Hand-over note after the visit to the school supplier

The customer sells teaching kits to schools and robot clubs, and wants a small two-wheeled robot that steers by running its wheels at different speeds. Pupils will program it to follow lines and find a way through a maze. They expect to sell 5,000 a year, in class sets, so it has to be a cheap product.

What they need:
- It turns on the spot inside a 130 mm circle, and passes under a 65 mm arch with no accessory fitted.
- It weighs no more than 300 g without an accessory.
- It carries a 100 g camera head or basket. These have four M2 holes on a 32 by 28 mm rectangle.
- It cruises at 0.8 m/s on flat indoor floors.
- It drives for a 45-minute lesson on one charge. Batteries are charged outside the robot and changed without tools. They stay in when a pupil turns it over, and putting them in backwards does no harm.
- It carries the Raspberry Pi Zero W that their lessons are written for: 65 by 30 mm, four holes on 58 by 23 mm, two rows of 20 header pins. The memory card must come out without taking the robot apart.
- Four USB-A sockets stay within reach, and there is a buzzer.
- It follows a 20 mm black line, sees a wall ahead from 50 mm to 2 m, and notices obstacles to the left and right of its front.
- A teacher can replace a wheel by hand, and a motor with a small screwdriver.

On our side: we place circuit boards and mould small plastic and rubber parts. Our moulds open in one straight line, with no moving side cores. Final assembly is by hand, so few pieces and no fiddly adjustment.

# The design

**What the lesson asks of the robot**

I allow 255 g for the robot, an estimate, and 100 g for the accessory. Together they weigh 0.355 × 9.81 = 3.5 N, so a wheel carries at most about 1.8 N. Pulling away at 2 m/s² takes 0.355 × 2 = 0.7 N, or 7.5 mN m at each 42 mm wheel. Pupils also pick it up, turn it over and knock it.

**Fitting it all inside the turning circle**

1. *Two decks.* On one deck, the computer (30 mm), cell holder (31.6), motor brackets (25.7), accessory (32) and ranger (13.6) need 133 mm from front to rear. That exceeds the 130 mm circle before any socket is placed. I stack two 110 mm discs, 30 mm apart. Drives, cells and sensors go below; computer, USB sockets and accessory go above.

2. *The circuit boards are the chassis.* A moulded tray would add about 17 g (7,300 mm² × 2 mm of nylon) and the largest mould of the kit, and the boards would still be needed. FR4 1.6 mm thick is stiff enough. The lower deck is narrowest between its wheel notches, at 62 mm. Held there with half the loaded weight at each caster, it sees 1.75 N × 47 mm / 26.5 mm³ = 3 MPa, against about 300 MPa for FR4, and sags 0.14 mm, a fifth of the casters' lift.

3. *Wheels of 42 mm, inside notches.* With 60 mm wheels and the same 4 mm gap above them, the socket tops would reach 72.5 mm, over the 65 mm arch. With 30 mm wheels and the motors still lying on the deck, its underside would be 8.4 mm up, and the line sensors would hang 0.4 mm off the floor. At 42 mm the axle is 21 mm up and the lower deck's underside 14.4 mm. The notches clear the tyres by 3.5 mm inboard.

**Driving and staying level**

4. *Motors.* Each wheel has a bought N20 gearmotor, 30:1, 600 rpm free at 6 V. One turn covers 132 mm, so the free speed is 1.3 m/s. At its rated 10 mN m it still gives 1.3 × (1 − 10/44) = 1.0 m/s. Stall torque is 2 mN m × 29.86 × 0.74 = 44 mN m. Grip at a friction of 0.8 passes only 0.8 × 1.8 N × 21 mm = 30 mN m, so the wheels slip before the motors stall. The wheel's middle overhangs the gearbox by 5 mm, which bends the shaft by 9 N mm; sideways grip adds 30. That is 15 MPa in a 3 mm shaft, so driving needs no outer bearing; knocks are to be tested.

5. *Motor bracket.* A nylon saddle clamps the motor to the deck with two M2 screws and catches the gearbox's rear plate, so that pulling a wheel off doesn't move the motor.

6. *Wheel.* An ABS hub springs onto the D-shaft, and a natural rubber tyre stretches over its lugs. No screw is needed to drive: the loosest grip is about 28 N, against 1.4 N sideways. What creep leaves of it must be tested. A hand should be able to pull the wheel off.

7. *A ball at each end.* The weight lies only a few millimetres behind the axle, and a hard stop would tip a robot with a single rear caster onto its nose. So a 12 mm steel ball stands 47 mm ahead of the axle and another 47 mm behind. Each runs on four 4 mm balls in an acetal cup, under an acetal cover that keeps them off the board. The casters are rigid. With about 0.7 mm of lift under load, the robot rocks 0.9° each way. More lift would let it take rougher floors, but would swing the line sensors at every start and stop.

**Power that pupils can change**

8. *Two 14500 lithium cells.* Four AA cells weigh about 108 g against 40 g, which would bring the robot to 323 g. Two 14500 cells give 7.4 V and 2 × 3.7 × 0.8 = 5.9 Wh. The computer keeps the motors to 6 V on average.

9. *Open troughs.* The cells lie behind the motors in a nylon holder with no lid. Sprung contacts press on their ends and hold each with 2 × 12 N × 0.17 = 4 N, twenty times its weight. A pull tape under both lifts them, and they leave to the rear between the decks. The slide switch is on the lower deck; protection, fuse and reverse guard are planned there but not yet drawn.

**Seeing lines and walls**

10. *Line sensors.* Five face down in a row, 14 mm apart, so a 20 mm line that passes under the row always has one over it. They stand 1.5 mm off the deck on their leads, which puts their faces 6.4 mm above the floor. Rocking takes them from about 6.0 to 7.1 mm, inside the 8 mm that they need.

11. *Ranger and side sensors.* An ultrasonic ranger plugs in at the front. Two infrared sensors on the rim look 25° to each side.

**Computer, card and cables**

12. *Computer under the upper deck.* It hangs ahead of the axle on soldered spacers, clear of the cells, and its memory card passes about 2 mm from the left tyre. The middle of the top stays free for the accessory.

13. *Cables.* One 20-way ribbon joins the decks, with its slack in a Z fold under the computer. Two cores of 1 A each carry the supply; the full 2 A at 5 V draws 10 W / (0.85 × 7.4 V) = 1.6 A, and 2.0 A from nearly flat cells at 6 V, which is the cores' limit, so USB current must be held lower or another supply core and return core added. Each motor has a short plugged pair. A short lead links the computer's USB port to the hub on the upper deck.

**How each piece is made**

- Decks: FR4, etched, routed and placed by machine; two copper layers below, four above.
- Hubs, brackets, caster cups, covers and cell holder: injection moulded. At 5,000 to 10,000 a year the moulds pay, and every shape draws along one line.
- Tyres: pressed rubber, on a loose mandrel that lifts out with the tyre.
- Contacts: stamped from stainless spring strip, then nickel plated for soldering.
- Standoffs: turned from brass hexagon bar.
- Bought: gearmotors, cells, balls, sensors, sockets, computer, screws, cables and tape.

**Order of assembly**

1. Solder the boards, with a gauge to hold the line sensors at one height.
2. Set the holder on the lower deck, slide in the contacts, solder their tails and glue on the tape.
3. Fill the caster cups from above, cover them and screw them to the deck.
4. Lay in the motors, fit the brackets and plug in the leads.
5. Stretch the tyres over the hubs and press on the wheels.
6. Fit the standoffs, ribbon and ranger.
7. Fit the computer and its link under the upper deck, connect the ribbon, and screw the deck down.
8. Push in the memory card, then the cells, front one first.

For service, wheels should pull off by hand. A motor needs its wheel off, the upper deck lifted to reach its plug, and two screws undone from below.

**Check against the brief**

- Turning circle 130 mm: met, about 114 mm over the tyre shoulders.
- Height 65 mm: met, 54.5 mm.
- Mass 300 g: met by estimate, 255 g; to be weighed.
- 100 g accessory on 32 by 28 mm: met. The two front holes lie over the computer, with 6 mm of room, but only 2.7 mm where the video port stands beside the left one. Their screws or nuts go in before the computer.
- 0.8 m/s: met by calculation, 1.0 m/s at rated torque.
- 45 minutes: to be tested. The cells allow 5.9 / 0.75 = 7.9 W. Computer and motors take about 1 + 2 × 6 V × 0.16 A = 3 W, before sensors, losses and USB devices. At the full 2 A on 5 V, 5.9 / 11.8 W is only 30 minutes, so USB devices need a limit.
- Cells changed without tools, and held when turned over: met. The shortest cell, 49.2 mm, is still held by about 1.7 N against its 0.2 N weight.
- Cells backwards: not shown. The reverse guard, once in the model, must also shield the protection chip, with one cell reversed or both; then to be tested.
- Computer and card access: met, with a short header whose pins stand 3 mm out of its body. There is only 5 mm above the card, so tweezers help.
- Four USB sockets and buzzer: met as placed; the USB hub is still to be drawn.
- Line, wall and side sensing: the layout suits the line, and the ranger is rated from 20 mm to 4 m; all to be tested on a course. The ST188 side sensors reach only about 13 mm; if the customer needs more, they must change.
- Wheel replaced by hand: to be tested. It should take about 50 N, and up to 76 N at the limits of size, and fingers get behind the tyre mainly from below; if too tight, the hub's bore must be eased.
- Motor replaced with a small screwdriver: missed by one driver. The M2 and M3 screws need two sizes, so they must share one recess or the customer agree to two. A spare motor must come with its lead and plug.
- Flat floors: met, but it takes a change of slope of only about 1.5°, by estimate.
- Moulds with no side cores: met.
- Hand assembly: to be timed; each caster takes five loose balls.
- Cheap: not costed; to be priced before release.

Weak spots that I accept: there are no wheel encoders, so distances are not measured. The gears are open to dust. Two more stay open. The cell holder stands only 0.15 mm from the brackets' ears, less than their 0.2 mm play; the caster screws are only 0.3 mm behind it, so the ears must be shortened. A hard knock along a cell can press a plus contact back 1.7 mm, or a minus contact 1.4 mm, while they spring back fully only from 1.3 mm; the holder's stops must stand closer.

design.py (build123d, millimetres) builds the pieces and their assembly, and ends with product, the parts list, where each made piece names the folder of its shop programs. Its other words: bodies: what moves as one, the first standing still; joins: how the copies of a body hold; joints: a tree, each at 0 in the pose drawn; holds_by: the pair that keeps a setting, or hand, or load; flexible: thin and springy; stops: copies that meet at the end of a range; couples: gears, screws, belts and cables; rolls: how it runs on the floor; cables: drawn only; order: each copy with the way it comes from, and how far; show: about six seconds of the product at work; slack: loose by nature, but captive; along: threaded on before the wire is fixed; yearly: how many are made in a year; spec: the ratings, loads, sizes and flows of such a product; drives: what moves each axis; tools: tool points with their payload; tolerances: datums, sizes and fits that matter, by piece. Part 1 of 2:

FILE: design.py
"""A two-wheeled line-following and maze robot whose chassis is two round circuit boards.

x forward through the ranger, y left along the axle, z up from the floor.
"""
from math import acos, cos, degrees, radians, sin, tan

from build123d import *


# ---------------------------------------------------------------- chassis
DECK_D, DECK_T = 110, 1.6
NOTCH_L, NOTCH_Y, NOTCH_R = 50, 31, 3
STANDOFF_X, STANDOFF_Y = 29, 41.5
STANDOFF_L, STANDOFF_AF, STANDOFF_FACE_D, STANDOFF_MOUTH_D = 30, 5, 4.8, 3.2
STANDOFF_THREAD, STANDOFF_TAP_DRILL = 8, 2.5
STANDOFF_DRILLED = 11
M3_CLEAR, M2_CLEAR, TAPPING_CLEAR = 3.2, 2.2, 2.4
ACCESSORY_HOLES = [(x, y) for x in (-23, 9) for y in (-14, 14)]
SLOT_X, SLOT_L, SLOT_W = -31, 14, 3
DRAFT = 1
FINE_DRAFT = 0.6
SHUT_OFF = 3  # lean of the edges where a mould's halves shut on each other

# ---------------------------------------------------------------- wheels
TRACK = 88
TYRE_D, TYRE_W, TYRE_SHOULDER, TYRE_MOUTH = 42, 19, 2.5, 1.2
TYRE_STRETCH = 0.4  # radial, on the hub
SEAM_W, SEAM_H = 0.5, 0.1
SIDEWALL_T, TYRE_RIB_H, TYRE_RIB_W = 2.6, 1.3, 2
GROOVES, GROOVE_W, GROOVE_DEPTH, GROOVE_WAVE, GROOVE_END_R = 18, 1.4, 1, 1.5, 18
HUB_D, HUB_W, RIM_W, WEB_T = 35, 13.4, 8.2, 1
BARREL_D, BARREL_BORE, HUB_FACE_T = 27, 21.6, 2
HUB_TEETH, LUG_KNEE_R, LUG_DROP = 12, 15, 0.9
BOSS_TIP_D, BOSS_ROOT_D = 7.6, 9.3
SLIT_W, SLIT_R = 1.2, 7.6
HUB_PRESS, HUB_GRIP, HUB_PLAY = 0.08, 3, 0.04  # the bore grips at the boss's tip, where the slit lets it spring: on and off with about 50 N
HUB_LIMIT = 0.035  # either way, on the bore where it grips
HUB_LEAD, HUB_FILLET = 0.3, 0.6
HUB_OUT = RIM_W / 2 + HUB_FACE_T
HUB_IN = HUB_OUT - HUB_W

# ---------------------------------------------------------------- N20 gearmotor; z = 0 is the gearbox's front face
MOTOR_W, MOTOR_H, MOTOR_L, GEARBOX_L = 12, 10, 24, 9
MOTOR_FACE_Y = 39
SHAFT_D, SHAFT_FLAT, SHAFT_L, FLAT_START = 3, 2.5, 10, 2
PLATE_T, MIDDLE_PLATE_Z = 0.7, -6.1
POST_D, TIE_D, TIE_HEAD_D, TIE_HEAD_H = 2.4, 1.4, 2.5, 0.9
POSTS = [(4.3, 3.3), (-4.3, -3.3)]
FACE_HOLE_PITCH, FACE_HOLE_D = 9, 1.6
BUSH_D, BUSH_OUT = 4, 0.6
CAN_WALL, CAP_T, CAP_BOSS_D, CAP_SPIGOT = 0.4, 1.2, 5, 0.8
TAG_X, TAG_W, TAG_T, TAG_L, TAG_EYE = 3.9, 1.5, 0.3, 2.2, 0.7
DENT_Z, DENT_L, DENT_W, DENT_PITCH, CAP_KEY = -15.5, 4.6, 0.8, 4, (1.6, 1.5)
SPINDLE_D, PIN_D, SLEEVE_D, RUN = 1, 0.8, 1.4, 0.04
ARMATURE_D, ARMATURE_Z, MAGNET_Z = 8, (-18.5, -12), (-19.5, -10.5)
COMMUTATOR_D, COMMUTATOR_Z = 2.2, (-21.9, -19.8)
MODULE, BACKLASH = 0.15, 0.03
MESHES = [(16, 31), (14, 33), (13, 35), (14, 34)]  # pinion and wheel of each stage, 29.86 : 1 in all
PINION_Z = [(-8.2, -6.7), (-7, -4.1), (-4.25, -2.65), (-3, -0.85)]
WHEEL_Z = [(-8, -7), (-5.25, -4.25), (-4, -3), (-2.6, -0.85)]
FIRST_PIN_ANGLE, THIRD_PIN_ANGLE = -40, 142
FIRST_PIN = Vector(MODULE * sum(MESHES[0]) / 2, 0).rotate(Axis.Z, FIRST_PIN_ANGLE)
THIRD_PIN = Vector(MODULE * sum(MESHES[2]) / 2, 0).rotate(Axis.Z, THIRD_PIN_ANGLE)
BOSS_Z = MOTOR_FACE_Y + FLAT_START - TRACK / 2  # the hub's boss stops at the end of the shaft's flat

# ---------------------------------------------------------------- motor bracket
BRACKET_Y, BRACKET_L, BRACKET_WALL, BRACKET_ROOF = 25.5, 13, 1.1, 1.4
BRACKET_PLAY, ROOF_RELIEF = 0.2, 0.25
BRACKET_GAP = 0.15  # under the ears; the screws close it, which bows the roof and presses the motor to the deck with 30 N
EAR_X, EAR_R, EAR_H, EAR_FLOOR, EAR_GAP = 9.25, 3.6, 4.4, 2.4, 2.4
NUT_AF, NUT_H, NUT_PLAY = 4, 1.6, 0.1  # ISO 4032 M2
CRADLE_T, KEEPER_REACH, PLATE_PLAY = 1, 0.6, 0.1

# ---------------------------------------------------------------- casters
CASTER_X, CASTER_PITCH = 47, 17
BALL_D, BALL_PLAY, BALL_LIFT = 12, 0.15, 0.2
SMALL_BALL_D, SMALL_BALLS, SMALL_BALL_R, POCKET_PLAY = 4, 4, 6.3, 0.1
WINDOW_W, WINDOW_H = 3.1, 5  # wide at the sill
CUP_D, CUP_H, CUP_LIP_D = 16.6, 9.6, 11
CLAW_W, CLAW_D, CLAW_H = 6.4, 15, 0.8
CUP_EAR_D, CUP_EAR_H = 5.2, 7.5
CUP_PILOT = 1.8
COVER_T = 1.2

# ---------------------------------------------------------------- cells, holder and contacts
CELL_D, CELL_L, CELL_NUB_D, CELL_NUB_H = 14.3, 50.3, 5.1, 1.2  # IEC 14500, which is 49.2 to 50.5 long; the holder takes 49 to 51
POLE_D, POLE_T = 11.5, 0.2
CRIMP_DOWN, CRIMP_R, CRIMP_DEPTH = 3, 1, 0.2
HOLDER_X, HOLDER_W, HOLDER_L, HOLDER_FLOOR = -28.8, 31.6, 58.2, 1.2
CELL_PITCH, TROUGH_R, TROUGH_WALL_H = 15.2, 7.3, 7.2
END_WALL_T, END_WALL_H, END_CORNER = 3.5, 15.5, (2.2, 6)
END_WINDOW_W, END_RIB_GAP, END_NOTCH = 5.6, 2.4, 3
GUIDE_W, GUIDE_T, GUIDE_FLOOR, GUIDE_HEEL, GUIDE_PLAY = 9.6, 1, 0.6, 2, 0.05
SPOT_Y, SPOT_D, SPOT_HOLE, SPOT_FLOOR = 20.5, 6.4, 3, 1
CELL_FLOAT, STOP_RIB_W, STOP_RIB_PITCH = 0.7, 1.2, 7.4
PEG_D, PEG_L, PEG_PLAY = 2, 1.5, 0.2
PEGS = [(-CELL_PITCH / 2, 10), (CELL_PITCH / 2, -10)]
CONTACT_Y = 27.8  # back of the contact
CONTACT_W, CONTACT_H, CONTACT_T, CONTACT_BEND_R = 9.4, 14.4, 0.35, 1.4
FRAME_WINDOW_W, FRAME_SILL, FRAME_LINTEL, FRAME_RELIEF = 6.6, 1.6, 1.2, 0.35
TONGUE_W, TIP_W, TONGUE_ROOT, TONGUE_L, TONGUE_LEAN, TIP_L, TIP_BEND = 5, 1.8, 2.9, 7.8, 28, 2.3, 75
TAIL_W, TAIL_L, TAIL_HOLE = 1.4, 3.6, 1.7
TAPE_W, TAPE_T, TAPE_PLAY, TAPE_TAIL, TAPE_RISE = 10, 0.15, 0.3, 14, 50

# ---------------------------------------------------------------- sensors, sockets and computer
PITCH, HEADER_PIN, HEADER_HOLE, LEAD_D, LEAD_HOLE, LEAD_L = 2.54, 0.64, 1, 0.5, 0.8, 2.8
LINE_X, LINE_PITCH, LINE_SENSORS, LINE_BODY = 35.5, 14, 5, (4.9, 6.4, 6.5)
LINE_STAND = 1.5  # the line sensors stand off the deck on their leads, so that they stay within 8 of the floor as the robot rocks
OBSTACLE_R, OBSTACLE_ANGLE, OBSTACLE_BODY = 50, 25, (6.5, 8.8, 5.6)
SOCKET_H, SOCKET_DEPTH = 8.5, 6
PLUG_GRIP = 0.04  # how much tighter each socket is than its plug
RIBBON_X, RIBBON_WAYS, RIBBON_Z, RIBBON_PLUG, RIBBON_KEY = 24, 20, 12, (8.8, 33, 13.5), (1.1, 3.8)
RIBBON_SIGNALS = ["VBAT", "VBAT", "GND", "RGB", "ECHO", "TRIG", "IR1", "IR2", "IR3", "IR4", "IR5", "DL", "DR", "PWMA", "AIN2", "AIN1", "BIN1", "BIN2", "PWMB", "GND"]
RANGER_SOCKET_X, RANGER_X = 30, 34
RANGER_W, RANGER_H, RANGER_T = 45, 20, 1.6
HORN_D, HORN_L, HORN_PITCH, HORN_MOUTH = 16, 12, 26, 13.4
ZH_PITCH, ZH_BODY, ZH_HOLE, ZH_WALL, ZH_PROUD = 1.5, (3.5, 4.5), 0.7, 0.45, 1.1  # JST ZH
MOTOR_SOCKET_Y = 6
SWITCH_AT, SWITCH_BODY, SWITCH_KNOB, SWITCH_THROW, SWITCH_PITCH = (-41, -18.5), (6.7, 12.7, 5), 3.5, 2.4, 4.7
USB_MOUTH, USB_SHELL_T, USB_L, USB_LIFT = (12.5, 5.12), 0.3, 10.5, 1.2  # USB 2.0 type A
USB_LEG_W, USB_LEG_HOLE = 1.4, 1.7
USB_PLACES = [(-34, -27, 240), (-42, -10, 180), (-42, 10, 180), (-34, 27, 120)]
BUZZER_AT, BUZZER_D, BUZZER_H, BUZZER_PITCH = (-15, 31), 9, 5.5, 4
UPPER_RIBBON_X = -9.2  # between the cells and the computer
PI_HEADER_X, PI_WAYS = 28, 40  # ahead of the axle, so that the cells lie open and the memory card passes the left tyre
PI_SOCKET_H, PI_SOCKET_DEPTH = 3.5, 3.2
PI_L, PI_W, PI_T, PI_EDGE, PI_SPACER, PI_HOLE = 65, 30, 1.4, 3.5, 2.5, 2.75  # Raspberry Pi Zero
PI_HDMI_Y, PI_USB_Y, PI_POWER_Y, MICRO_USB = 20.1, -8.9, -21.5, (5.6, 7.5, 2.5)
SPACER_D, SPACER_THREAD = 5, 2.5  # the computer's spacers
CARD, CARD_PROUD, CARD_SLOT, CARD_SLOT_AT = (11, 15, 0.8), 2.4, (12, 11.5, 1.4), (-9.5, 25)  # microSD
LINK_AT, LINK_PLUG, LINK_GAP = (-3, 25), (4, 13, 4.4), 0.8
UNDER_SOCKET_SPAN = 2.5  # centre line to the middle of a surface-mount foot

# ---------------------------------------------------------------- heights
AXLE_Z = TYRE_D / 2
LOWER_TOP = AXLE_Z - MOTOR_H / 2
LOWER_Z = LOWER_TOP - DECK_T
UPPER_Z = LOWER_TOP + STANDOFF_L
UPPER_TOP = UPPER_Z + DECK_T
CUP_Z = LOWER_Z - COVER_T
BALL_Z = BALL_D / 2 + BALL_LIFT
CELL_Z = LOWER_TOP + HOLDER_FLOOR + CELL_D / 2
PI_Z = UPPER_Z - PI_SOCKET_H - PI_SPACER  # the computer's component face

UP = (Align.CENTER, Align.CENTER, Align.MIN)
DOWN = (Align.CENTER, Align.CENTER, Align.MAX)


# ================================================================ where things stand
def on_top(x, y, angle=0, z=LOWER_TOP):
    return Pos(x, y, z) * Rot(0, 0, angle)


def underneath(x, y, angle=0, z=LOWER_Z):
    return Pos(x, y, z) * Rot(0, 0, angle) * Rot(180, 0, 0)


def row(count, pitch):
    return [(k - (count - 1) / 2) * pitch for k in range(count)]


def two_rows(ways, across=PITCH):
    return [(x, y) for y in row(ways // 2, -PITCH) for x in row(2, across)]


def spots(places, points):
    """Where the points of a part fall on the deck, for each of its places."""
    return [tuple((place * Pos(*point)).position)[:2] for place in places for point in points]


SIDES = [Rot(0, 0, 0), Rot(0, 0, 180)]  # left and right, or front and rear
STANDOFFS = [(x, y) for x in (STANDOFF_X, -STANDOFF_X) for y in (STANDOFF_Y, -STANDOFF_Y)]
MOTORS = [side * Pos(0, MOTOR_FACE_Y, AXLE_Z) * Rot(-90, 0, 0) for side in SIDES]
WHEELS = [side * Pos(0, TRACK / 2, AXLE_Z) * Rot(-90, 0, 0) for side in SIDES]
BRACKETS = [side * Pos(0, BRACKET_Y, LOWER_TOP + BRACKET_GAP) for side in SIDES]
BRACKET_EARS = [(EAR_X, 0), (-EAR_X, 0)]
CASTERS = [side * Pos(CASTER_X, 0, CUP_Z) for side in SIDES]
CASTER_EARS = [(0, y) for y in row(2, CASTER_PITCH)]
HOLDER = Pos(HOLDER_X, 0, LOWER_TOP)
CONTACTS = [HOLDER * Pos(x, 0, GUIDE_FLOOR) * side * Pos(0, -CONTACT_Y) for side in SIDES for x in row(2, CELL_PITCH)]
CELLS = [Pos(HOLDER_X + x, 0, CELL_Z) * Rot(turn, 0, 0) * Pos(0, 0, -CELL_L / 2) for x, turn in zip(row(2, CELL_PITCH), (90, -90))]
LINE_PLACES = [underneath(LINE_X, y) for y in row(LINE_SENSORS, -LINE_PITCH)]
OBSTACLE_PLACES = [Rot(0, 0, angle) * on_top(OBSTACLE_R, 0) for angle in (OBSTACLE_ANGLE, -OBSTACLE_ANGLE)]
RIBBON_PLACES = [on_top(RIBBON_X, 0), underneath(UPPER_RIBBON_X, 0, 180, UPPER_Z)]
RANGER_SOCKET = on_top(RANGER_SOCKET_X, 0)
RANGER = Pos(RANGER_X, 0, LOWER_TOP + SOCKET_H)
MOTOR_SOCKETS = [side * on_top(0, MOTOR_SOCKET_Y, 90) for side in SIDES]
SWITCH = underneath(*SWITCH_AT)
USB_SOCKETS = [on_top(x, y, angle, UPPER_TOP) for x, y, angle in USB_PLACES]
BUZZER = on_top(*BUZZER_AT, z=UPPER_TOP)
PI_SOCKET = underneath(PI_HEADER_X, 0, z=UPPER_Z)
PI = Pos(PI_HEADER_X, 0, PI_Z)
PI_MIDDLE = PI_EDGE - PI_W / 2
PI_HOLES = [(PI_MIDDLE + x, y) for x in row(2, PI_W - 2 * PI_EDGE) for y in row(2, PI_L - 2 * PI_EDGE)]
PI_PORT_X = PI_EDGE - PI_W - 1  # mouths of the computer's ports, from its header
LINK_SOCKET = underneath(*LINK_AT, 90, UPPER_Z)
LINK_USB = PI * Pos(PI_PORT_X, PI_USB_Y, MICRO_USB[2] / 2)

# Leads of the soldered parts, in each part's own plan, in the order of their pin numbers.
TAIL_PINS = [(0, CONTACT_T / 2)]
LINE_PINS = [(-PITCH / 2, -PITCH / 2), (PITCH / 2, -PITCH / 2), (PITCH / 2, PITCH / 2), (-PITCH / 2, PITCH / 2)]
OBSTACLE_PINS = [(-OBSTACLE_BODY[0] / 2 - 1.5, y) for y in row(4, 2)]
RIBBON_PINS = two_rows(RIBBON_WAYS)
RANGER_PINS = [(0, y) for y in row(4, PITCH)]
MOTOR_PINS = [(0, y) for y in row(2, ZH_PITCH)]
SWITCH_PINS = [(SWITCH_BODY[0] / 2 + 1, y) for y in row(3, SWITCH_PITCH)]
SWITCH_FEET = [(-x, y) for x, y in SWITCH_PINS[::2]]
USB_PINS = [(1 - USB_L / 2, y) for y in (-3.5, -1, 1, 3.5)]  # VBUS, D-, D+ and ground, from left to right as one looks into the mouth
USB_LEGS = [(-1, y) for y in row(2, USB_MOUTH[0] + USB_SHELL_T)]
BUZZER_PINS = [(0, y) for y in row(2, BUZZER_PITCH)]
LINK_PINS = [(ZH_BODY[1] / 2 + 0.8, y) for y in row(4, ZH_PITCH)]
LINK_FEET = [(-1, y) for y in row(2, 5.5 * ZH_PITCH)]


# ================================================================ decks and standoffs
def make_lower_deck():
    with BuildPart() as deck:
        with BuildSketch():
            Circle(DECK_D / 2)
            with Locations((0, NOTCH_Y + DECK_D / 4), (0, -NOTCH_Y - DECK_D / 4)):
                RectangleRounded(NOTCH_L, DECK_D / 2, NOTCH_R, mode=Mode.SUBTRACT)
        extrude(amount=DECK_T)
        for points, d in (
            (STANDOFFS, M3_CLEAR),
            (spots(BRACKETS, BRACKET_EARS), M2_CLEAR),
            (spots(CASTERS, CASTER_EARS), TAPPING_CLEAR),
            (spots([HOLDER], PEGS), PEG_D),
            (spots(CONTACTS, TAIL_PINS), TAIL_HOLE),
            (spots(LINE_PLACES, LINE_PINS) + spots(OBSTACLE_PLACES, OBSTACLE_PINS), LEAD_HOLE),
            (spots(RIBBON_PLACES[:1], RIBBON_PINS) + spots([RANGER_SOCKET], RANGER_PINS), HEADER_HOLE),
            (spots(MOTOR_SOCKETS, MOTOR_PINS), ZH_HOLE),
        ):
            with Locations(*points):
                Hole(d / 2)
    return deck.part


def make_upper_deck():
    with BuildPart() as deck:
        with BuildSketch():
            Circle(DECK_D / 2)
            with Locations((SLOT_X, 0)):
                SlotOverall(SLOT_L, SLOT_W, rotation=90, mode=Mode.SUBTRACT)
        extrude(amount=DECK_T)
        for points, d in (
            (STANDOFFS, M3_CLEAR),
            (ACCESSORY_HOLES, M2_CLEAR),
            (spots(USB_SOCKETS, USB_LEGS), USB_LEG_HOLE),
            (spots(USB_SOCKETS, USB_PINS) + spots([BUZZER], BUZZER_PINS), LEAD_HOLE),
        ):
            with Locations(*points):
                Hole(d / 2)
    return deck.part


def make_standoff():
    flat, face, mouth, thread = STANDOFF_AF / 2, STANDOFF_FACE_D / 2, STANDOFF_MOUTH_D / 2, 3 / 2
    point = STANDOFF_TAP_DRILL / 2 / tan(radians(59))
    with BuildPart() as standoff:
        with BuildSketch(Plane.XZ):
            # M3 at each end, with a countersunk mouth
            half = [(0, STANDOFF_DRILLED + point), (STANDOFF_TAP_DRILL / 2, STANDOFF_DRILLED), (STANDOFF_TAP_DRILL / 2, STANDOFF_THREAD),
                    (thread, STANDOFF_THREAD), (thread, mouth - thread), (mouth, 0), (face, 0), (flat + 1, flat + 1 - face)]
            Polygon(*half, *[(r, STANDOFF_L - z) for r, z in reversed(half)], align=None)
        revolve()
        with BuildSketch():
            RegularPolygon(flat, 6, major_radius=False)
        extrude(amount=STANDOFF_L, mode=Mode.INTERSECT)
    return standoff.part


# ================================================================ wheels
def d_section(d, across_flat):
    with BuildSketch() as section:
        Circle(d / 2)
        with Locations((0, d / 2 - across_flat)):
            Rectangle(d, d, align=(Align.CENTER, Align.MAX), mode=Mode.SUBTRACT)
    return section.sketch


def sector(r0, r1, angle):
    half = tan(radians(angle / 2))
    with BuildSketch() as wedge:
        Polygon((r0, -r0 * half), (r1, -r1 * half), (r1, r1 * half), (r0, r0 * half), align=None)
    return wedge.sketch


def make_hub():
    """Teeth toward the motor (-z); two staggered rows of lugs carry the tyre."""
    slope, rim, step = tan(radians(DRAFT)), RIM_W / 2, 180 / HUB_TEETH
    barrel, bore, tip = BARREL_D / 2, BARREL_BORE / 2, HUB_D / 2
    with BuildPart() as hub:
        with BuildSketch(Plane.XZ) as section:
            Polygon((0, BOSS_Z), (BOSS_TIP_D / 2, BOSS_Z), (BOSS_ROOT_D / 2, rim), (bore - (rim - HUB_IN) * slope, rim), (bore, HUB_IN),
                    (barrel - 0.1, HUB_IN), (barrel, -rim), (LUG_KNEE_R, -rim), (tip - 0.2, LUG_DROP - rim), (tip, -WEB_T / 2),
                    (tip, WEB_T / 2), (tip - 0.2, rim - LUG_DROP), (LUG_KNEE_R, rim), (barrel, rim), (barrel - 0.1, HUB_OUT), (0, HUB_OUT), align=None)
            fillet([v for v in section.vertices() if abs(v.Y - rim) < 0.01 and v.X < bore], HUB_FILLET)
        revolve()
        # gaps between the teeth, down to the web
        gap = extrude(Plane.XY.offset(-WEB_T / 2) * sector(bore - 1, tip + 1, step), -WEB_T / 2 - HUB_IN, dir=(0, 0, -1), taper=-DRAFT, mode=Mode.PRIVATE)
        with PolarLocations(0, HUB_TEETH, step):
            add(gap, mode=Mode.SUBTRACT)
        # gaps between the outer lugs
        gap = extrude(Plane.XY.offset(WEB_T / 2) * sector(barrel + 0.1, tip + 1, step), rim, dir=(0, 0, 1), taper=-DRAFT, mode=Mode.PRIVATE)
        with PolarLocations(0, HUB_TEETH):
            add(gap, mode=Mode.SUBTRACT)
        # seat for the 3 mm D-shaft: a lead-in, a short tight land, a sliding guide, and a slit that lets it spring
        land_z = BOSS_Z + HUB_LEAD
        guide_z = land_z + HUB_GRIP + HUB_LEAD
        steps = [(BOSS_Z, HUB_PLAY + 2 * HUB_LEAD), (land_z, -HUB_PRESS), (land_z + HUB_GRIP, -HUB_PRESS), (guide_z, HUB_PLAY)]
        mouth, land, land_end, guide = [(Plane.XY.offset(z) * d_section(SHAFT_D + over, SHAFT_FLAT + over)).face() for z, over in steps]
        loft([mouth, land], ruled=True, mode=Mode.SUBTRACT)
        extrude(land, HUB_GRIP, dir=(0, 0, 1), mode=Mode.SUBTRACT)
        loft([land_end, guide], ruled=True, mode=Mode.SUBTRACT)
        extrude(guide, HUB_OUT - guide_z, dir=(0, 0, 1), mode=Mode.SUBTRACT)
        with BuildSketch(Plane.XY.offset(HUB_OUT)):
            Rectangle(SLIT_W, SLIT_R, align=(Align.CENTER, Align.MIN))
        extrude(amount=BOSS_Z - HUB_OUT, taper=FINE_DRAFT, mode=Mode.SUBTRACT)
    return hub.part


def tyre_inside():
    """The inside of the tyre's section, from bead to bead. Two ribs take the hub's lugs between them."""
    bead, seat, lug = BARREL_D / 2 - TYRE_STRETCH, HUB_D / 2 - TYRE_STRETCH, RIM_W / 2 - LUG_DROP
    side = [(bead, HUB_OUT), (seat, TYRE_W / 2 - SIDEWALL_T), (seat, lug + TYRE_RIB_W), (seat - TYRE_RIB_H, lug + TYRE_RIB_W - 0.3), (seat - TYRE_RIB_H, lug + 0.5), (seat, lug)]
    return side + [(r, -z) for r, z in reversed(side)]


def make_tyre():
    """A shell with two beads, and the mould's seam round the middle of its tread."""
    outer, half, bead = TYRE_D / 2 - SEAM_H, TYRE_W / 2, BARREL_D / 2 - TYRE_STRETCH
    with BuildPart() as tyre:
        with BuildSketch(Plane.XZ) as section:
            Polygon((bead, -half), (outer, -half), (outer, half), (bead, half), *tyre_inside(), align=None)
            fillet(section.vertices().group_by(Axis.X)[-1], TYRE_SHOULDER)
            fillet([v for v in section.vertices().group_by(Axis.X)[0] if abs(v.Y) > HUB_OUT + 1], TYRE_MOUTH)
            with Locations((outer, 0)):
                Rectangle(2 * SEAM_H, SEAM_W)
        revolve()
        # one wavy groove across the tread and down both shoulders
        with BuildPart(mode=Mode.PRIVATE) as groove:
            with BuildSketch(Plane.YZ.offset(GROOVE_END_R)):
                with BuildLine():
                    for y in row(2, GROOVE_W):
                        for way in (1, -1):
                            ThreePointArc((y, 0), (y + way * GROOVE_WAVE, way * half / 2), (y + way * GROOVE_WAVE / 2, way * (half + 1)))
                    for way in (1, -1):
                        Line(*[(y + way * GROOVE_WAVE / 2, way * (half + 1)) for y in row(2, GROOVE_W)])
                make_face()
            extrude(amount=outer)
            with BuildSketch(Plane.XZ) as carcass:
                Rectangle(outer - GROOVE_DEPTH, TYRE_W - GROOVE_DEPTH, align=(Align.MIN, Align.CENTER))
                fillet(carcass.vertices().group_by(Axis.X)[-1], TYRE_SHOULDER - GROOVE_DEPTH)
            revolve(axis=Axis.Z, mode=Mode.SUBTRACT)
        with PolarLocations(0, GROOVES, 180 / GROOVES):
            add(groove.part, mode=Mode.SUBTRACT)
    return tyre.part


# ================================================================ motor bracket
BRACKET_SPAN = MOTOR_W + 2 * BRACKET_PLAY
BRACKET_ROOM = MOTOR_H - BRACKET_GAP


def bracket_ends():
    """The saddle from the side: its two open ends lean in toward the roof."""
    with BuildSketch(Plane.YZ) as side:
        Trapezoid(BRACKET_L, BRACKET_ROOM + BRACKET_ROOF, 90 - SHUT_OFF, align=(Align.CENTER, Align.MIN))
    return side.sketch


def make_motor_bracket():
    """A saddle over the motor's can. The gearbox's rear plate lies between a cradle rib and two keepers, at +y."""
    plate_y = MOTOR_FACE_Y - GEARBOX_L - BRACKET_Y
    with BuildPart() as bracket:
        with BuildSketch():
            Rectangle(BRACKET_SPAN + 2 * BRACKET_WALL, BRACKET_L)
        extrude(amount=BRACKET_ROOM + BRACKET_ROOF, taper=FINE_DRAFT)
        fillet(bracket.edges().group_by(Axis.Z)[-1].filter_by(Axis.Y), BRACKET_WALL)
        with BuildSketch():
            SlotCenterToCenter(2 * EAR_X, 2 * EAR_R)
        extrude(amount=EAR_H, taper=DRAFT)
        with BuildSketch():
            Rectangle(BRACKET_SPAN, BRACKET_L + 2)
        extrude(amount=BRACKET_ROOM, taper=FINE_DRAFT, mode=Mode.SUBTRACT)
        # the roof stands clear of the gearbox, so that it bears on the can alone
        with BuildSketch(Plane.XY.offset(BRACKET_ROOM)):
            with Locations((0, plate_y - PLATE_PLAY)):
                Rectangle(BRACKET_SPAN - 2 * KEEPER_REACH - 0.4, BRACKET_L, align=(Align.CENTER, Align.MIN))
        extrude(amount=ROOF_RELIEF, taper=30, mode=Mode.SUBTRACT)
        # cradle ribs on the can's round sides
        with BuildPart():
            with BuildSketch(Plane.XY.offset(MOTOR_H / 2 + 1)):
                with Locations(*[(0, y) for y in row(2, 2 * (plate_y - PLATE_PLAY) - CRADLE_T)]):
                    Rectangle(BRACKET_SPAN + BRACKET_WALL / 2, CRADLE_T)
            extrude(amount=MOTOR_H / 2 - 0.5, taper=-FINE_DRAFT)
            with Locations((0, 0, MOTOR_H / 2 - BRACKET_GAP)):
                Cylinder(MOTOR_W / 2 + BRACKET_PLAY / 2, BRACKET_L, rotation=(90, 0, 0), mode=Mode.SUBTRACT)
        # keepers ahead of the rear plate
        with BuildPart():
            with BuildSketch():
                with Locations(*[(x, plate_y + PLATE_T + PLATE_PLAY) for x in row(2, BRACKET_SPAN)]):
                    Rectangle(2 * KEEPER_REACH, BRACKET_L / 2, align=(Align.CENTER, Align.MIN))
            extrude(amount=BRACKET_ROOM + 0.1, taper=-FINE_DRAFT)
        extrude(bracket_ends(), EAR_X + EAR_R + 1, both=True, mode=Mode.INTERSECT)
        # pockets for the M2 nuts, open at the tip of each ear
        with BuildSketch(Plane.XY.offset(EAR_FLOOR)):
            with PolarLocations(EAR_X, 2):
                RegularPolygon((NUT_AF + NUT_PLAY) / 2, 6, major_radius=False, rotation=30)
                Rectangle(EAR_R + 1, EAR_GAP, align=(Align.MIN, Align.CENTER))
        extrude(amount=EAR_H - EAR_FLOOR, mode=Mode.SUBTRACT)
        with Locations(*BRACKET_EARS):
            Hole(M2_CLEAR / 2)
    return bracket.part


# ================================================================ casters
def make_caster_cup():
    """Open at the top, z = 0. The lip holds the large ball; four windowed pockets hold the small ones."""
    socket, centre = BALL_D / 2 + BALL_PLAY, BALL_Z - CUP_Z
    with BuildPart() as cup:
        with BuildSketch():
            Circle(CUP_D / 2)
        extrude(amount=-CUP_H, taper=FINE_DRAFT)
        with BuildSketch():
            with Locations(*CASTER_EARS):
                Circle(CUP_EAR_D / 2)
        extrude(amount=-CUP_EAR_H, taper=FINE_DRAFT)
        with BuildSketch(Plane.XY.offset(-CUP_H)):
            with PolarLocations(0, 2, 45, 180):
                Rectangle(CUP_D, CLAW_W)
            Circle(CLAW_D / 2, mode=Mode.INTERSECT)
        extrude(amount=-CLAW_H)
        with BuildSketch(Plane.XZ):
            with BuildLine():
                lip = (CUP_LIP_D / 2, centre - socket * sin(acos(CUP_LIP_D / 2 / socket)))
                Polyline(lip, (lip[0], -CUP_H - CLAW_H), (0, -CUP_H - CLAW_H), (0, 0), (socket - centre * tan(radians(FINE_DRAFT)), 0), (socket, centre))
                RadiusArc((socket, centre), lip, socket)
            make_face()
        revolve(mode=Mode.SUBTRACT)
        pocket = SMALL_BALL_D / 2 + POCKET_PLAY
        with PolarLocations(SMALL_BALL_R, SMALL_BALLS, 45):
            Cone(pocket, pocket + WINDOW_H * tan(radians(FINE_DRAFT)), WINDOW_H, align=DOWN, mode=Mode.SUBTRACT)
        with BuildSketch(Plane.XY.offset(-WINDOW_H)):
            with PolarLocations(SMALL_BALL_R, SMALL_BALLS, 45):
                Rectangle(2 * pocket + 2, WINDOW_W)
        extrude(amount=WINDOW_H, taper=-SHUT_OFF, mode=Mode.SUBTRACT)
        with Locations(*CASTER_EARS):
            Cone(CUP_PILOT / 2 - CUP_EAR_H * tan(radians(FINE_DRAFT)), CUP_PILOT / 2, CUP_EAR_H, align=DOWN, mode=Mode.SUBTRACT)
    return cup.part


def make_caster_cover():
    with BuildPart() as cover:
        with BuildSketch() as plan:
            Circle(CUP_D / 2)
            with Locations(*CASTER_EARS):
                Circle(CUP_EAR_D / 2)
            fillet([v for v in plan.vertices() if 1 < abs(v.X) < CUP_EAR_D and abs(v.Y) < CASTER_PITCH / 2 - 0.1], 0.8)
        extrude(amount=COVER_T)
        with Locations(*CASTER_EARS):
            Hole(TAPPING_CLEAR / 2)
    return cover.part


def make_ball(d):
    with BuildPart() as ball:
        Sphere(d / 2)
    return ball.part


# ================================================================ cells, holder and contacts
def make_cell_holder():
    inner, bays = HOLDER_L - 2 * END_WALL_T, row(2, CELL_PITCH)
    with BuildPart() as holder:
        # tray with two troughs
        with BuildSketch():
            Rectangle(HOLDER_W, inner + END_WALL_T)
        extrude(amount=TROUGH_WALL_H, taper=FINE_DRAFT)
        with Locations(*[(x, 0, HOLDER_FLOOR + TROUGH_R) for x in bays]):
            Cylinder(TROUGH_R, HOLDER_L, rotation=(90, 0, 0), mode=Mode.SUBTRACT)
        # end walls, with sloped corners and a notch between the bays
        with BuildSketch():
            with GridLocations(0, HOLDER_L - END_WALL_T, 1, 2):
                Rectangle(HOLDER_W, END_WALL_T)
        extrude(amount=END_WALL_H, taper=FINE_DRAFT)
        with BuildSketch(Plane.XZ):
            for way in (1, -1):
                Polygon((way * HOLDER_W / 2, END_WALL_H - END_CORNER[1]), (way * HOLDER_W / 2, END_WALL_H), (way * (HOLDER_W / 2 - END_CORNER[0]), END_WALL_H), align=None)
            Polygon((0, END_WALL_H - END_NOTCH), (END_NOTCH / 2, END_WALL_H), (-END_NOTCH / 2, END_WALL_H), align=None)
        extrude(amount=HOLDER_L, both=True, mode=Mode.SUBTRACT)
        # windows and guides of the contacts, and the ribbed middle pillar
        with BuildPart(mode=Mode.PRIVATE) as guide:
            with BuildSketch(Plane.XY.offset(GUIDE_FLOOR)):
                with Locations((0, CONTACT_Y - GUIDE_T / 2)):
                    Rectangle(GUIDE_W, GUIDE_T)
            extrude(amount=END_WALL_H, taper=-FINE_DRAFT)
            # a wedge at the foot seats the contact's lower edge, so that the solder bears no spring force
            with BuildSketch(Plane.YZ.shift_origin((0, CONTACT_Y, GUIDE_FLOOR))):
                Polygon((-CONTACT_T - GUIDE_PLAY, 0), (-GUIDE_T - GUIDE_PLAY, GUIDE_HEEL), (-GUIDE_T - GUIDE_PLAY, 0), align=None)
            extrude(amount=GUIDE_W, both=True, mode=Mode.SUBTRACT)
            with Locations((0, CONTACT_Y - CONTACT_T / 2)):
                Box(TAIL_W + 0.4, GUIDE_T, GUIDE_FLOOR + GUIDE_HEEL, align=UP)
        with GridLocations(CELL_PITCH, 0, 2, 1):
            with PolarLocations(0, 2):
                add(guide.part, mode=Mode.SUBTRACT)
        with BuildSketch(Plane.XY.offset(GUIDE_FLOOR + GUIDE_HEEL)):
            with GridLocations(CELL_PITCH, HOLDER_L - END_WALL_T, 2, 2):
                Rectangle(END_WINDOW_W, END_WALL_T + 0.2)
            with GridLocations(0, HOLDER_L, 1, 2):
                Rectangle(END_RIB_GAP, END_WALL_T)
        extrude(amount=END_WALL_H, taper=-FINE_DRAFT, mode=Mode.SUBTRACT)
        # the pull tape lies flush in the troughs
        with Locations(*[(x, 0, HOLDER_FLOOR + TROUGH_R) for x in bays]):
            Cylinder(TROUGH_R + TAPE_T, TAPE_W + 2 * TAPE_PLAY, rotation=(90, 0, 0), mode=Mode.SUBTRACT)
        with BuildSketch(Plane.XY.offset(HOLDER_FLOOR)):
            with PolarLocations(0, 2):
                with Locations((bays[1], CELL_L / 2 - CELL_NUB_H + POLE_T + CELL_FLOAT)):
                    with GridLocations(STOP_RIB_PITCH, 0, 2, 1):
                        Rectangle(STOP_RIB_W, END_WALL_T / 2, align=(Align.CENTER, Align.MIN))
        extrude(amount=TROUGH_WALL_H - HOLDER_FLOOR, taper=FINE_DRAFT)
        # spot faces and holes for screws, which this robot leaves unused
        with Locations((0, 0, SPOT_FLOOR)):
            with GridLocations(CELL_PITCH, 2 * SPOT_Y, 2, 2):
                Cylinder(SPOT_D / 2, TROUGH_R, align=UP, mode=Mode.SUBTRACT)
                Hole(SPOT_HOLE / 2)
        # the wedges beside the troughs are cored out from below
        with BuildSketch(Plane.XZ):
            Trapezoid(7.6, 3.7, 50, align=(Align.CENTER, Align.MIN))
            for way in (1, -1):
                edge = HOLDER_W / 2 - HOLDER_FLOOR
                Polygon(*[(way * x, z) for x, z in ((edge - 3.2, 0), (edge, 0), (edge - 0.1, 2.6), (edge - 1.1, 2.6))], align=None)
        coring = extrude(amount=inner / 2, both=True, mode=Mode.PRIVATE)
        with BuildPart(mode=Mode.SUBTRACT):
            with BuildSketch():
                Rectangle(HOLDER_W, inner - 1)
            extrude(amount=TROUGH_WALL_H, taper=2 * DRAFT)
            add(coring, mode=Mode.INTERSECT)
        # pegs locate it on the deck, and the shoulders of the soldered contacts hold it down
        with Locations(*PEGS):
            Cylinder((PEG_D - PEG_PLAY) / 2, PEG_L, align=DOWN)
        chamfer(holder.edges().group_by(Axis.Z)[0], 0.3)
    return holder.part


def make_cell_contact():
    """A frame with a tapered spring tongue that leans toward +y, and a solder tail below z = 0.

    Drawn free. The cell presses it back 1.0, with 12 N, and the shortest cell 0.4, with 5 N; it springs back from 1.3.
    """
    lean, back, bend = radians(TONGUE_LEAN), radians(TONGUE_LEAN - TIP_BEND), CONTACT_BEND_R + CONTACT_T / 2
    root, slope = Vector(CONTACT_T / 2, TONGUE_ROOT), Vector(sin(lean), cos(lean))
    crest = root + slope * TONGUE_L
    wide, narrow = (root + slope * bend * tan(lean / 2)).Y, (crest - slope * bend * tan(radians(TIP_BEND / 2))).Y
    with BuildPart() as contact:
        with BuildSketch(Plane.XZ) as frame:
            RectangleRounded(CONTACT_W, CONTACT_H, 0.4, align=(Align.CENTER, Align.MIN))
            with Locations((0, FRAME_SILL)):
                RectangleRounded(FRAME_WINDOW_W, CONTACT_H - FRAME_SILL - FRAME_LINTEL, FRAME_RELIEF, align=(Align.CENTER, Align.MIN), mode=Mode.SUBTRACT)
            Rectangle(TONGUE_W, GUIDE_HEEL, align=(Align.CENTER, Align.MIN))
            fillet([v for v in frame.vertices() if abs(v.Y - FRAME_SILL) < 0.01 and abs(v.X) < TONGUE_W / 2 + 0.01], FRAME_RELIEF)
            Rectangle(TAIL_W, TAIL_L, align=(Align.CENTER, Align.MAX))
            fillet(frame.vertices().group_by(Axis.Y)[0], 0.5)
        extrude(amount=-CONTACT_T)
        with BuildPart():
            with BuildSketch(Plane.YZ):
                with BuildLine():
                    FilletPolyline((root.X, GUIDE_HEEL), root, crest, crest + Vector(sin(back), cos(back)) * TIP_L, radius=bend)
                trace(line_width=CONTACT_T)
            extrude(amount=TONGUE_W / 2, both=True)
            with BuildSketch(Plane.XZ):
                side = [(TONGUE_W / 2, 0), (TONGUE_W / 2, wide), (TIP_W / 2, narrow), (TIP_W / 2, CONTACT_H)]
                Polygon(*side, *[(-x, z) for x, z in reversed(side)], align=None)
            extrude(amount=TONGUE_L, both=True, mode=Mode.INTERSECT)
    return contact.part


def make_pull_tape():
    """Glued to the holder's front wall, it runs under both cells; a pull on its tail, at the rear, lifts them out"""
    foot, top = HOLDER_W / 2, HOLDER_W / 2 - TROUGH_WALL_H * tan(radians(FINE_DRAFT))
    troughs = [(x, HOLDER_FLOOR + TROUGH_R) for x in row(2, CELL_PITCH)]
    with BuildPart() as tape:
        with BuildSketch(Plane.XZ):
            Polygon((-top, 0), (foot + TAPE_T, 0), (top + TAPE_T, TROUGH_WALL_H + TAPE_T), (-top, TROUGH_WALL_H + TAPE_T), align=None)
            with Locations(*troughs):
                Circle(TROUGH_R, mode=Mode.SUBTRACT)
            with BuildSketch(mode=Mode.SUBTRACT):
                Polygon((-foot, 0), (foot, 0), (top, TROUGH_WALL_H), (-foot, TROUGH_WALL_H), align=None)
                with Locations(*troughs):
                    Circle(TROUGH_R + TAPE_T, mode=Mode.SUBTRACT)
            with Locations((-top, TROUGH_WALL_H)):
                Rectangle(TAPE_TAIL, TAPE_T, rotation=-TAPE_RISE, align=(Align.MAX, Align.MIN))
        extrude(amount=TAPE_W / 2, both=True)
    return tape.part


def make_cell():
    with BuildPart() as cell:
        with Locations((0, 0, POLE_T)):
            Cylinder(CELL_D / 2, CELL_L - CELL_NUB_H - POLE_T, align=UP)
        fillet(cell.edges().filter_by(GeomType.CIRCLE), 0.5)
        with Locations((0, 0, CELL_L - CELL_NUB_H - CRIMP_DOWN)):
            Torus(CELL_D / 2 + CRIMP_R - CRIMP_DEPTH, CRIMP_R, mode=Mode.SUBTRACT)
        Cylinder(POLE_D / 2, CELL_L - CELL_NUB_H + POLE_T, align=UP)
        Cylinder(CELL_NUB_D / 2, CELL_L, align=UP)
        fillet(cell.edges().group_by(Axis.Z)[-1], 0.3)
    return cell.part


# ================================================================ gearmotor (bought)
def spur(teeth, toward):
    """An involute gear's outline, with a tooth pointing at the given angle."""
    pitch = MODULE * teeth / 2
    base, involute = pitch * cos(radians(20)), lambda a: tan(a) - a
    flank = []
    for r in (pitch - 1.25 * MODULE, max(base, pitch - 0.6 * MODULE), pitch + 0.2 * MODULE, pitch + MODULE):
        roll = acos(min(1, base / r))
        flank.append((r, 90 / teeth + degrees(involute(radians(20)) - involute(roll) - BACKLASH / 4 / pitch)))
    tooth = [(r, -a) for r, a in flank] + flank[::-1]
    with BuildSketch() as outline:
        Polygon(*[Vector(r, 0).rotate(Axis.Z, toward + k * 360 / teeth + a) for k in range(teeth) for r, a in tooth], align=None)
    return outline.sketch


def pinion(stage, toward):
    low, high = PINION_Z[stage]
    return Solid.extrude((Plane.XY.offset(low) * spur(MESHES[stage][0], toward)).face(), (0, 0, high - low))


def gear_wheel(stage, toward):
    """Its gap, not its tooth, points at the given angle."""
    (low, high), teeth = WHEEL_Z[stage], MESHES[stage][1]
    return Solid.extrude((Plane.XY.offset(low) * spur(teeth, toward + 180 / teeth)).face(), (0, 0, high - low))


def rod(d, low, high):
    return Solid.make_cylinder(d / 2, high - low, Plane.XY.offset(low))


def can_section(inset=0.0):
    with BuildSketch() as section:
        Circle(MOTOR_W / 2 - inset)
        Rectangle(MOTOR_W, MOTOR_H - 2 * inset, mode=Mode.INTERSECT)
    return section.sketch


def make_motor_can():
    back = CAP_T - MOTOR_L
    with BuildPart() as can:
        extrude(Plane.XY.offset(back) * can_section(), -GEARBOX_L - back)
        extrude(Plane.XY.offset(back) * can_section(CAN_WALL), -GEARBOX_L - back - CAN_WALL, mode=Mode.SUBTRACT)
        add(rod(BUSH_D, -GEARBOX_L - 1.4, -GEARBOX_L))  # sintered front bush
        Hole((SPINDLE_D + RUN) / 2)
        # two dents in each flat locate the magnets, and a notch clocks the cap
        with BuildSketch(*[Plane.XZ.offset(y) for y in row(2, MOTOR_H)]):
            with Locations(*[(x, DENT_Z) for x in row(2, DENT_PITCH)]):
                SlotOverall(DENT_L, DENT_W, rotation=90)
        extrude(amount=CAN_WALL / 2, both=True, mode=Mode.SUBTRACT)
        with Locations((0, -MOTOR_H / 2, back)):
            Box(CAP_KEY[0], CAN_WALL, CAP_KEY[1], align=(Align.CENTER, Align.MIN, Align.MIN), mode=Mode.SUBTRACT)
    return can.part


def make_motor_magnet():
    with BuildPart() as magnet:
        with BuildSketch(Plane.XY.offset(MAGNET_Z[0])):
            Circle(MOTOR_W / 2 - CAN_WALL)
            Circle(ARMATURE_D / 2 + 0.2, mode=Mode.SUBTRACT)
            Rectangle(MOTOR_W, MOTOR_H - 3, align=(Align.MIN, Align.CENTER), mode=Mode.INTERSECT)
        extrude(amount=MAGNET_Z[1] - MAGNET_Z[0])
    return magnet.part


def make_motor_cap():
    with BuildPart() as cap:
        extrude(Plane.XY.offset(-MOTOR_L) * can_section(), CAP_T)
        extrude(Plane.XY.offset(CAP_T - MOTOR_L) * can_section(CAN_WALL), CAP_SPIGOT)
        add(rod(CAP_BOSS_D, -MOTOR_L - CAP_T, -MOTOR_L))
        with Locations((0, -MOTOR_H / 2, CAP_T - MOTOR_L)):
            Box(CAP_KEY[0], CAN_WALL, CAP_KEY[1], align=(Align.CENTER, Align.MIN, Align.MIN))
        Hole((SPINDLE_D + RUN) / 2)
        with Locations((TAG_X, 0, -MOTOR_L), (-TAG_X, 0, -MOTOR_L)):
            Box(TAG_T, TAG_W, CAP_T + CAP_SPIGOT, align=UP, mode=Mode.SUBTRACT)
    return cap.part


def make_motor_brush():
    """A solder tag that runs through the cap and carries a leaf brush."""
    leaf_z = COMMUTATOR_Z[0] + 0.5
    with BuildPart() as brush:
        with BuildSketch(Plane.YZ.offset(TAG_X - TAG_T / 2)) as tag:
            with Locations((0, -MOTOR_L - TAG_L)):
                Rectangle(TAG_W, leaf_z + 1 + MOTOR_L + TAG_L, align=(Align.CENTER, Align.MIN))
            fillet(tag.vertices().group_by(Axis.Y)[0], 0.6)
            with Locations((0, TAG_W / 2 - MOTOR_L - TAG_L)):
                Circle(TAG_EYE / 2, mode=Mode.SUBTRACT)
        extrude(amount=TAG_T)
        touch = COMMUTATOR_D / 2 + 0.01
        with BuildSketch(Plane.XY.offset(leaf_z)):
            with Locations((-1, touch)):
                Rectangle(TAG_X + 1 + TAG_T / 2, 0.1, align=(Align.MIN, Align.MIN))
            with Locations((TAG_X, 0)):
                Rectangle(TAG_T, touch, align=(Align.CENTER, Align.MIN))
        extrude(amount=1)
    return brush.part


def make_motor_rotor():
    """Three wound poles, commutator and pinion on one spindle"""
    low, high = ARMATURE_Z
    with BuildPart() as rotor:
        with BuildSketch(Plane.XY.offset(low)):
            Circle(ARMATURE_D / 2)
            Circle(ARMATURE_D / 2 - 0.6, mode=Mode.SUBTRACT)
            with PolarLocations(ARMATURE_D / 2, 3, 60):
                Rectangle(2, 1.2, mode=Mode.SUBTRACT)
            with PolarLocations(0, 3):
                Rectangle(ARMATURE_D / 2 - 0.3, 1.2, align=(Align.MIN, Align.CENTER))
        extrude(amount=high - low)
        with Locations((0, 0, (low + high) / 2)):
            with PolarLocations(2, 3):
                Box(1.8, 3, high - low + 2)
        add(rod(COMMUTATOR_D, *COMMUTATOR_Z))
        add(rod(COMMUTATOR_D, high, -GEARBOX_L - 1.5))
        add(rod(SPINDLE_D, -MOTOR_L - CAP_T + 0.2, PINION_Z[0][0]))
        add(pinion(0, FIRST_PIN_ANGLE))
    return rotor.part

def make_gear_frame():
    """Three plates on two posts, with the gear pins and the output bush."""
    with BuildPart() as frame:
        for z in (-GEARBOX_L, MIDDLE_PLATE_Z, -PLATE_T):
            with BuildSketch(Plane.XY.offset(z)):
                RectangleRounded(MOTOR_W, MOTOR_H, 0.8)
                if z == MIDDLE_PLATE_Z:  # the long pinion passes here
                    with Locations((FIRST_PIN.X - 1.5, FIRST_PIN.Y + 1.5)):
                        Rectangle(MOTOR_W, MOTOR_H, align=(Align.MIN, Align.MAX), mode=Mode.SUBTRACT)
            extrude(amount=PLATE_T)
        with Locations(*POSTS):
            Cylinder(POST_D / 2, GEARBOX_L, align=DOWN)
            Hole(TIE_D / 2)
        with Locations(FIRST_PIN):
            add(rod(PIN_D, -GEARBOX_L, 0))
            add(rod(SLEEVE_D, PINION_Z[1][1] + 0.05, 0))
        with Locations(THIRD_PIN):
            add(rod(PIN_D, MIDDLE_PLATE_Z, 0))
            add(rod(SLEEVE_D, MIDDLE_PLATE_Z, WHEEL_Z[2][0] - 0.05))
        add(rod(BUSH_D, -PLATE_T - 0.1, BUSH_OUT))
        add(rod(SHAFT_D + RUN, -PLATE_T - 0.1, BUSH_OUT), mode=Mode.SUBTRACT)
        add(rod(SPINDLE_D + RUN, MIDDLE_PLATE_Z, MIDDLE_PLATE_Z + PLATE_T), mode=Mode.SUBTRACT)
        add(rod(BUSH_D, -GEARBOX_L, PLATE_T - GEARBOX_L), mode=Mode.SUBTRACT)
        with GridLocations(FACE_HOLE_PITCH, 0, 2, 1):
            Hole(FACE_HOLE_D / 2, PLATE_T)
    return frame.part


def make_gearbox_screw():
    with BuildPart() as screw:
        Cylinder(TIE_HEAD_D / 2, TIE_HEAD_H, align=UP)
        fillet(screw.edges().group_by(Axis.Z)[-1], 0.3)
        with Locations((0, 0, TIE_HEAD_H)):
            Box(TIE_HEAD_D, 0.4, TIE_HEAD_H, mode=Mode.SUBTRACT)
        Cylinder(TIE_D / 2, GEARBOX_L, align=DOWN)
    return screw.part


def make_first_gear():
    with BuildPart() as gear:
        add(gear_wheel(0, FIRST_PIN_ANGLE + 180))
        add(pinion(1, FIRST_PIN_ANGLE + 180))
        add(rod(SLEEVE_D, PLATE_T - GEARBOX_L + 0.05, WHEEL_Z[0][0]))
        Hole((PIN_D + RUN) / 2)
    return gear.part


def make_second_gear():
    with BuildPart() as gear:
        add(gear_wheel(1, FIRST_PIN_ANGLE))
        add(pinion(2, THIRD_PIN_ANGLE))
        add(rod(2 * SPINDLE_D, MIDDLE_PLATE_Z + PLATE_T + 0.05, WHEEL_Z[1][0]))
        Hole((SPINDLE_D + RUN) / 2)
    return gear.part


def make_third_gear():
    with BuildPart() as gear:
        add(gear_wheel(2, THIRD_PIN_ANGLE + 180))
        add(pinion(3, THIRD_PIN_ANGLE + 180))
        add(rod(SLEEVE_D, PINION_Z[3][1], -PLATE_T - 0.05))
        Hole((PIN_D + RUN) / 2)
    return gear.part


def make_output_shaft():
    with BuildPart() as shaft:
        add(rod(SHAFT_D, WHEEL_Z[3][1], SHAFT_L))
        chamfer(shaft.edges().group_by(Axis.Z)[-1], 0.3)
        with Locations((0, SHAFT_D / 2 - SHAFT_FLAT, FLAT_START)):
            Box(SHAFT_D, SHAFT_D, SHAFT_L, align=(Align.CENTER, Align.MAX, Align.MIN), mode=Mode.SUBTRACT)
        add(gear_wheel(3, THIRD_PIN_ANGLE))
        add(rod(SPINDLE_D, MIDDLE_PLATE_Z, WHEEL_Z[3][0]))
    return shaft.part


# ================================================================ sensors (bought)
def leads(points, d=LEAD_D, stand=0):
    return [Pos(*point) * rod(d, -LEAD_L, stand) for point in points]


def make_line_sensor():
    """A gauge holds all five at one height while their leads are soldered."""
    depth, width, height = LINE_BODY
    face = LINE_STAND + height
    with BuildPart() as sensor:
        with Locations((0, 0, LINE_STAND)):
            Box(depth, width, height, align=UP)
        with Locations(*[(0, y, face) for y in row(2, width / 2 - 0.2)]):
            Cylinder(1.3, 1.4, align=DOWN, mode=Mode.SUBTRACT)
        with Locations(*[(0, y, face - 1.4) for y in row(2, width / 2 - 0.2)]):
            Sphere(1.1)
        add(leads(LINE_PINS, stand=LINE_STAND))
    return sensor.part


def make_obstacle_sensor():
    """It lies on the deck and looks along +x; its leads are bent down behind it."""
    depth, width, height = OBSTACLE_BODY
    with BuildPart() as sensor:
        Box(depth, width, height, align=UP)
        with Locations(*[(depth / 2, y, height / 2) for y in row(2, width / 2)]):
            Cylinder(1.7, 3.2, rotation=(0, 90, 0), mode=Mode.SUBTRACT)
        with Locations(*[(depth / 2 - 1.6, y, height / 2) for y in row(2, width / 2)]):
            Sphere(1.4)
        with Locations(*[(x, y, height / 2) for x, y in OBSTACLE_PINS]):
            Box(LEAD_D, LEAD_D, LEAD_L + height / 2, align=DOWN)
            Box(2, LEAD_D, LEAD_D, align=(Align.MIN, Align.CENTER, Align.MAX))
    return sensor.part


def make_ranger_board():
    """Its back is x = 0, its lower edge z = 0."""
    with BuildPart() as board:
        Box(RANGER_T, RANGER_W, RANGER_H, align=(Align.MIN, Align.CENTER, Align.MIN))
        with BuildSketch(Plane.YZ.shift_origin((0, 0, RANGER_H / 2))):
            with GridLocations(RANGER_W - 3.6, RANGER_H - 3.6, 2, 2):
                Circle(0.8)
        extrude(amount=RANGER_T, mode=Mode.SUBTRACT)
    return board.part


def make_ranger_horn():
    with BuildPart() as horn:
        Cylinder(HORN_D / 2, HORN_L, align=UP)
        fillet(horn.edges().group_by(Axis.Z)[-1], 0.6)
        with Locations((0, 0, HORN_L)):
            Hole(HORN_MOUTH / 2, 1)
    return horn.part


def make_ranger_mesh():
    with BuildPart() as mesh:
        add(rod(HORN_MOUTH, HORN_L - 1, HORN_L - 0.5))
    return mesh.part


def make_ranger_crystal():
    with BuildPart() as crystal:
        with BuildSketch():
            SlotOverall(10, 3.6, rotation=90)
        extrude(amount=3.4)
        fillet(crystal.edges().group_by(Axis.Z)[-1], 0.5)
    return crystal.part


def make_ranger_chip():
    with BuildPart() as chip:
        Box(8.7, 3.9, 1.6, align=DOWN)
    return chip.part


def make_ranger_header():
    reach, level = RANGER_SOCKET_X - RANGER_X, 1.5
    with BuildPart() as header:
        with Locations((0, 0, level)):
            Box(PITCH, len(RANGER_PINS) * PITCH, PITCH, align=(Align.MAX, Align.CENTER, Align.CENTER))
        with Locations(*[(reach, y, level + HEADER_PIN / 2) for _, y in RANGER_PINS]):
            Box(HEADER_PIN, HEADER_PIN, SOCKET_DEPTH + level + HEADER_PIN / 2, align=DOWN)
            Box(-reach, HEADER_PIN, HEADER_PIN, align=(Align.MIN, Align.CENTER, Align.MAX))
    return header.part


# ================================================================ sockets, plugs, switch and buzzer (bought)
def make_socket(pins, height=SOCKET_H, depth=SOCKET_DEPTH, key=False, surface=False):
    """A 2.54 mm socket strip, with legs through the deck or feet on it."""
    across, along = (max(p[k] for p in pins) * 2 + PITCH for k in (0, 1))
    with BuildPart() as socket:
        Box(across, along, height, align=UP)
        if key:
            with Locations((-across / 2, 0)):
                Box(*RIBBON_KEY, height, align=(Align.MAX, Align.CENTER, Align.MIN))
        with Locations(*[(x, y, height) for x, y in pins]):
            Box(HEADER_PIN - PLUG_GRIP, HEADER_PIN, depth, align=DOWN, mode=Mode.SUBTRACT)
        if surface:
            with Locations(*two_rows(len(pins), 2 * UNDER_SOCKET_SPAN)):
                Box(2, HEADER_PIN, 0.25, align=UP)
        else:
            add(leads(pins, HEADER_PIN))
    return socket.part


def make_ribbon_plug():
    """A keyed box plug, pressed onto the ribbon; drawn as it sits on its socket."""
    across, along, top = RIBBON_PLUG
    with BuildPart() as plug:
        with Locations((0, 0, top)):
            Box(across, along, top - SOCKET_H + SOCKET_DEPTH + 0.4, align=DOWN)
        with Locations((0, 0, SOCKET_H)):
            Box(2 * PITCH + 0.4, RIBBON_WAYS / 2 * PITCH + 0.6, SOCKET_H, align=DOWN, mode=Mode.SUBTRACT)
            Box(across, RIBBON_KEY[1] + 0.4, SOCKET_H, align=(Align.MAX, Align.CENTER, Align.MAX), mode=Mode.SUBTRACT)
            with Locations(*RIBBON_PINS):
                Box(HEADER_PIN, HEADER_PIN, SOCKET_DEPTH - 0.3, align=DOWN)
        with Locations((-across / 2, 0, RIBBON_Z)):
            Box(2, RIBBON_WAYS * PITCH / 2 + 0.4, 1.2, mode=Mode.SUBTRACT)
    return plug.part


def zh_room(ways, proud=0.0, grip=0.0):
    """What a JST ZH plug fills in its socket, with its key."""
    across, height = ZH_BODY
    with BuildPart() as room:
        with Locations((0, 0, 1)):
            Box(across - 2 * ZH_WALL, (ways + 1) * ZH_PITCH - 2 * ZH_WALL + grip, height - 1 + proud, align=UP)
            Box(across / 2, 0.8, height - 1 + proud, align=(Align.MIN, Align.CENTER, Align.MIN))
    return room.part


def make_motor_socket():
    with BuildPart() as socket:
        Box(ZH_BODY[0], (len(MOTOR_PINS) + 1) * ZH_PITCH, ZH_BODY[1], align=UP)
        add(zh_room(len(MOTOR_PINS)), mode=Mode.SUBTRACT)
        add(leads(MOTOR_PINS))
    return socket.part


def make_zh_plug(ways):
    with BuildPart() as plug:
        add(zh_room(ways, ZH_PROUD, PLUG_GRIP))
        with Locations((0, 0, ZH_BODY[1])):
            Box(ZH_BODY[0], (ways + 1) * ZH_PITCH, ZH_PROUD, align=UP)
    return plug.part


LINK_MOUTH = Pos(ZH_BODY[1] / 2, 0, ZH_BODY[0] / 2) * Rot(0, -90, 0)  # the side-entry socket opens toward -x


def make_link_socket():
    with BuildPart() as socket:
        Box(ZH_BODY[1], (len(LINK_PINS) + 1) * ZH_PITCH, ZH_BODY[0], align=UP)
        add(LINK_MOUTH * zh_room(len(LINK_PINS)), mode=Mode.SUBTRACT)
        with Locations(*LINK_PINS):
            Box(2, LEAD_D, 0.25, align=UP)
        with Locations(*LINK_FEET):
            Box(2, 1, 0.25, align=UP)
    return socket.part


def make_link_usb_plug():
    """A slim angled micro-B plug, whose lead leaves toward +y; x = 0 is the socket's mouth"""
    depth, length, height = LINK_PLUG
    with BuildPart() as plug:
        with Locations((-LINK_GAP, -MICRO_USB[1] / 2 - 1)):
            Box(depth, length, height, align=(Align.MAX, Align.MIN, Align.CENTER))
        fillet(plug.edges().filter_by(Axis.Z), 1)
        with Locations((-2.5, 0)):
            Box(6, MICRO_USB[1] - 0.6, MICRO_USB[2] - 0.6 + PLUG_GRIP, align=(Align.MIN, Align.CENTER, Align.CENTER))
    return plug.part


def make_switch_body():
    across, along, height = SWITCH_BODY
    with BuildPart() as body:
        Box(across, along, height, align=UP)
        with Locations((0, 0, 1.5)):
            Box(SWITCH_KNOB + 1.3, along - 1, height - 2, align=UP, mode=Mode.SUBTRACT)
            Box(SWITCH_KNOB + 0.1, SWITCH_KNOB + SWITCH_THROW, height, align=UP, mode=Mode.SUBTRACT)
        with Locations(*SWITCH_PINS, *SWITCH_FEET):
            Box(2.4, 1.2, 0.4, align=UP)
    return body.part
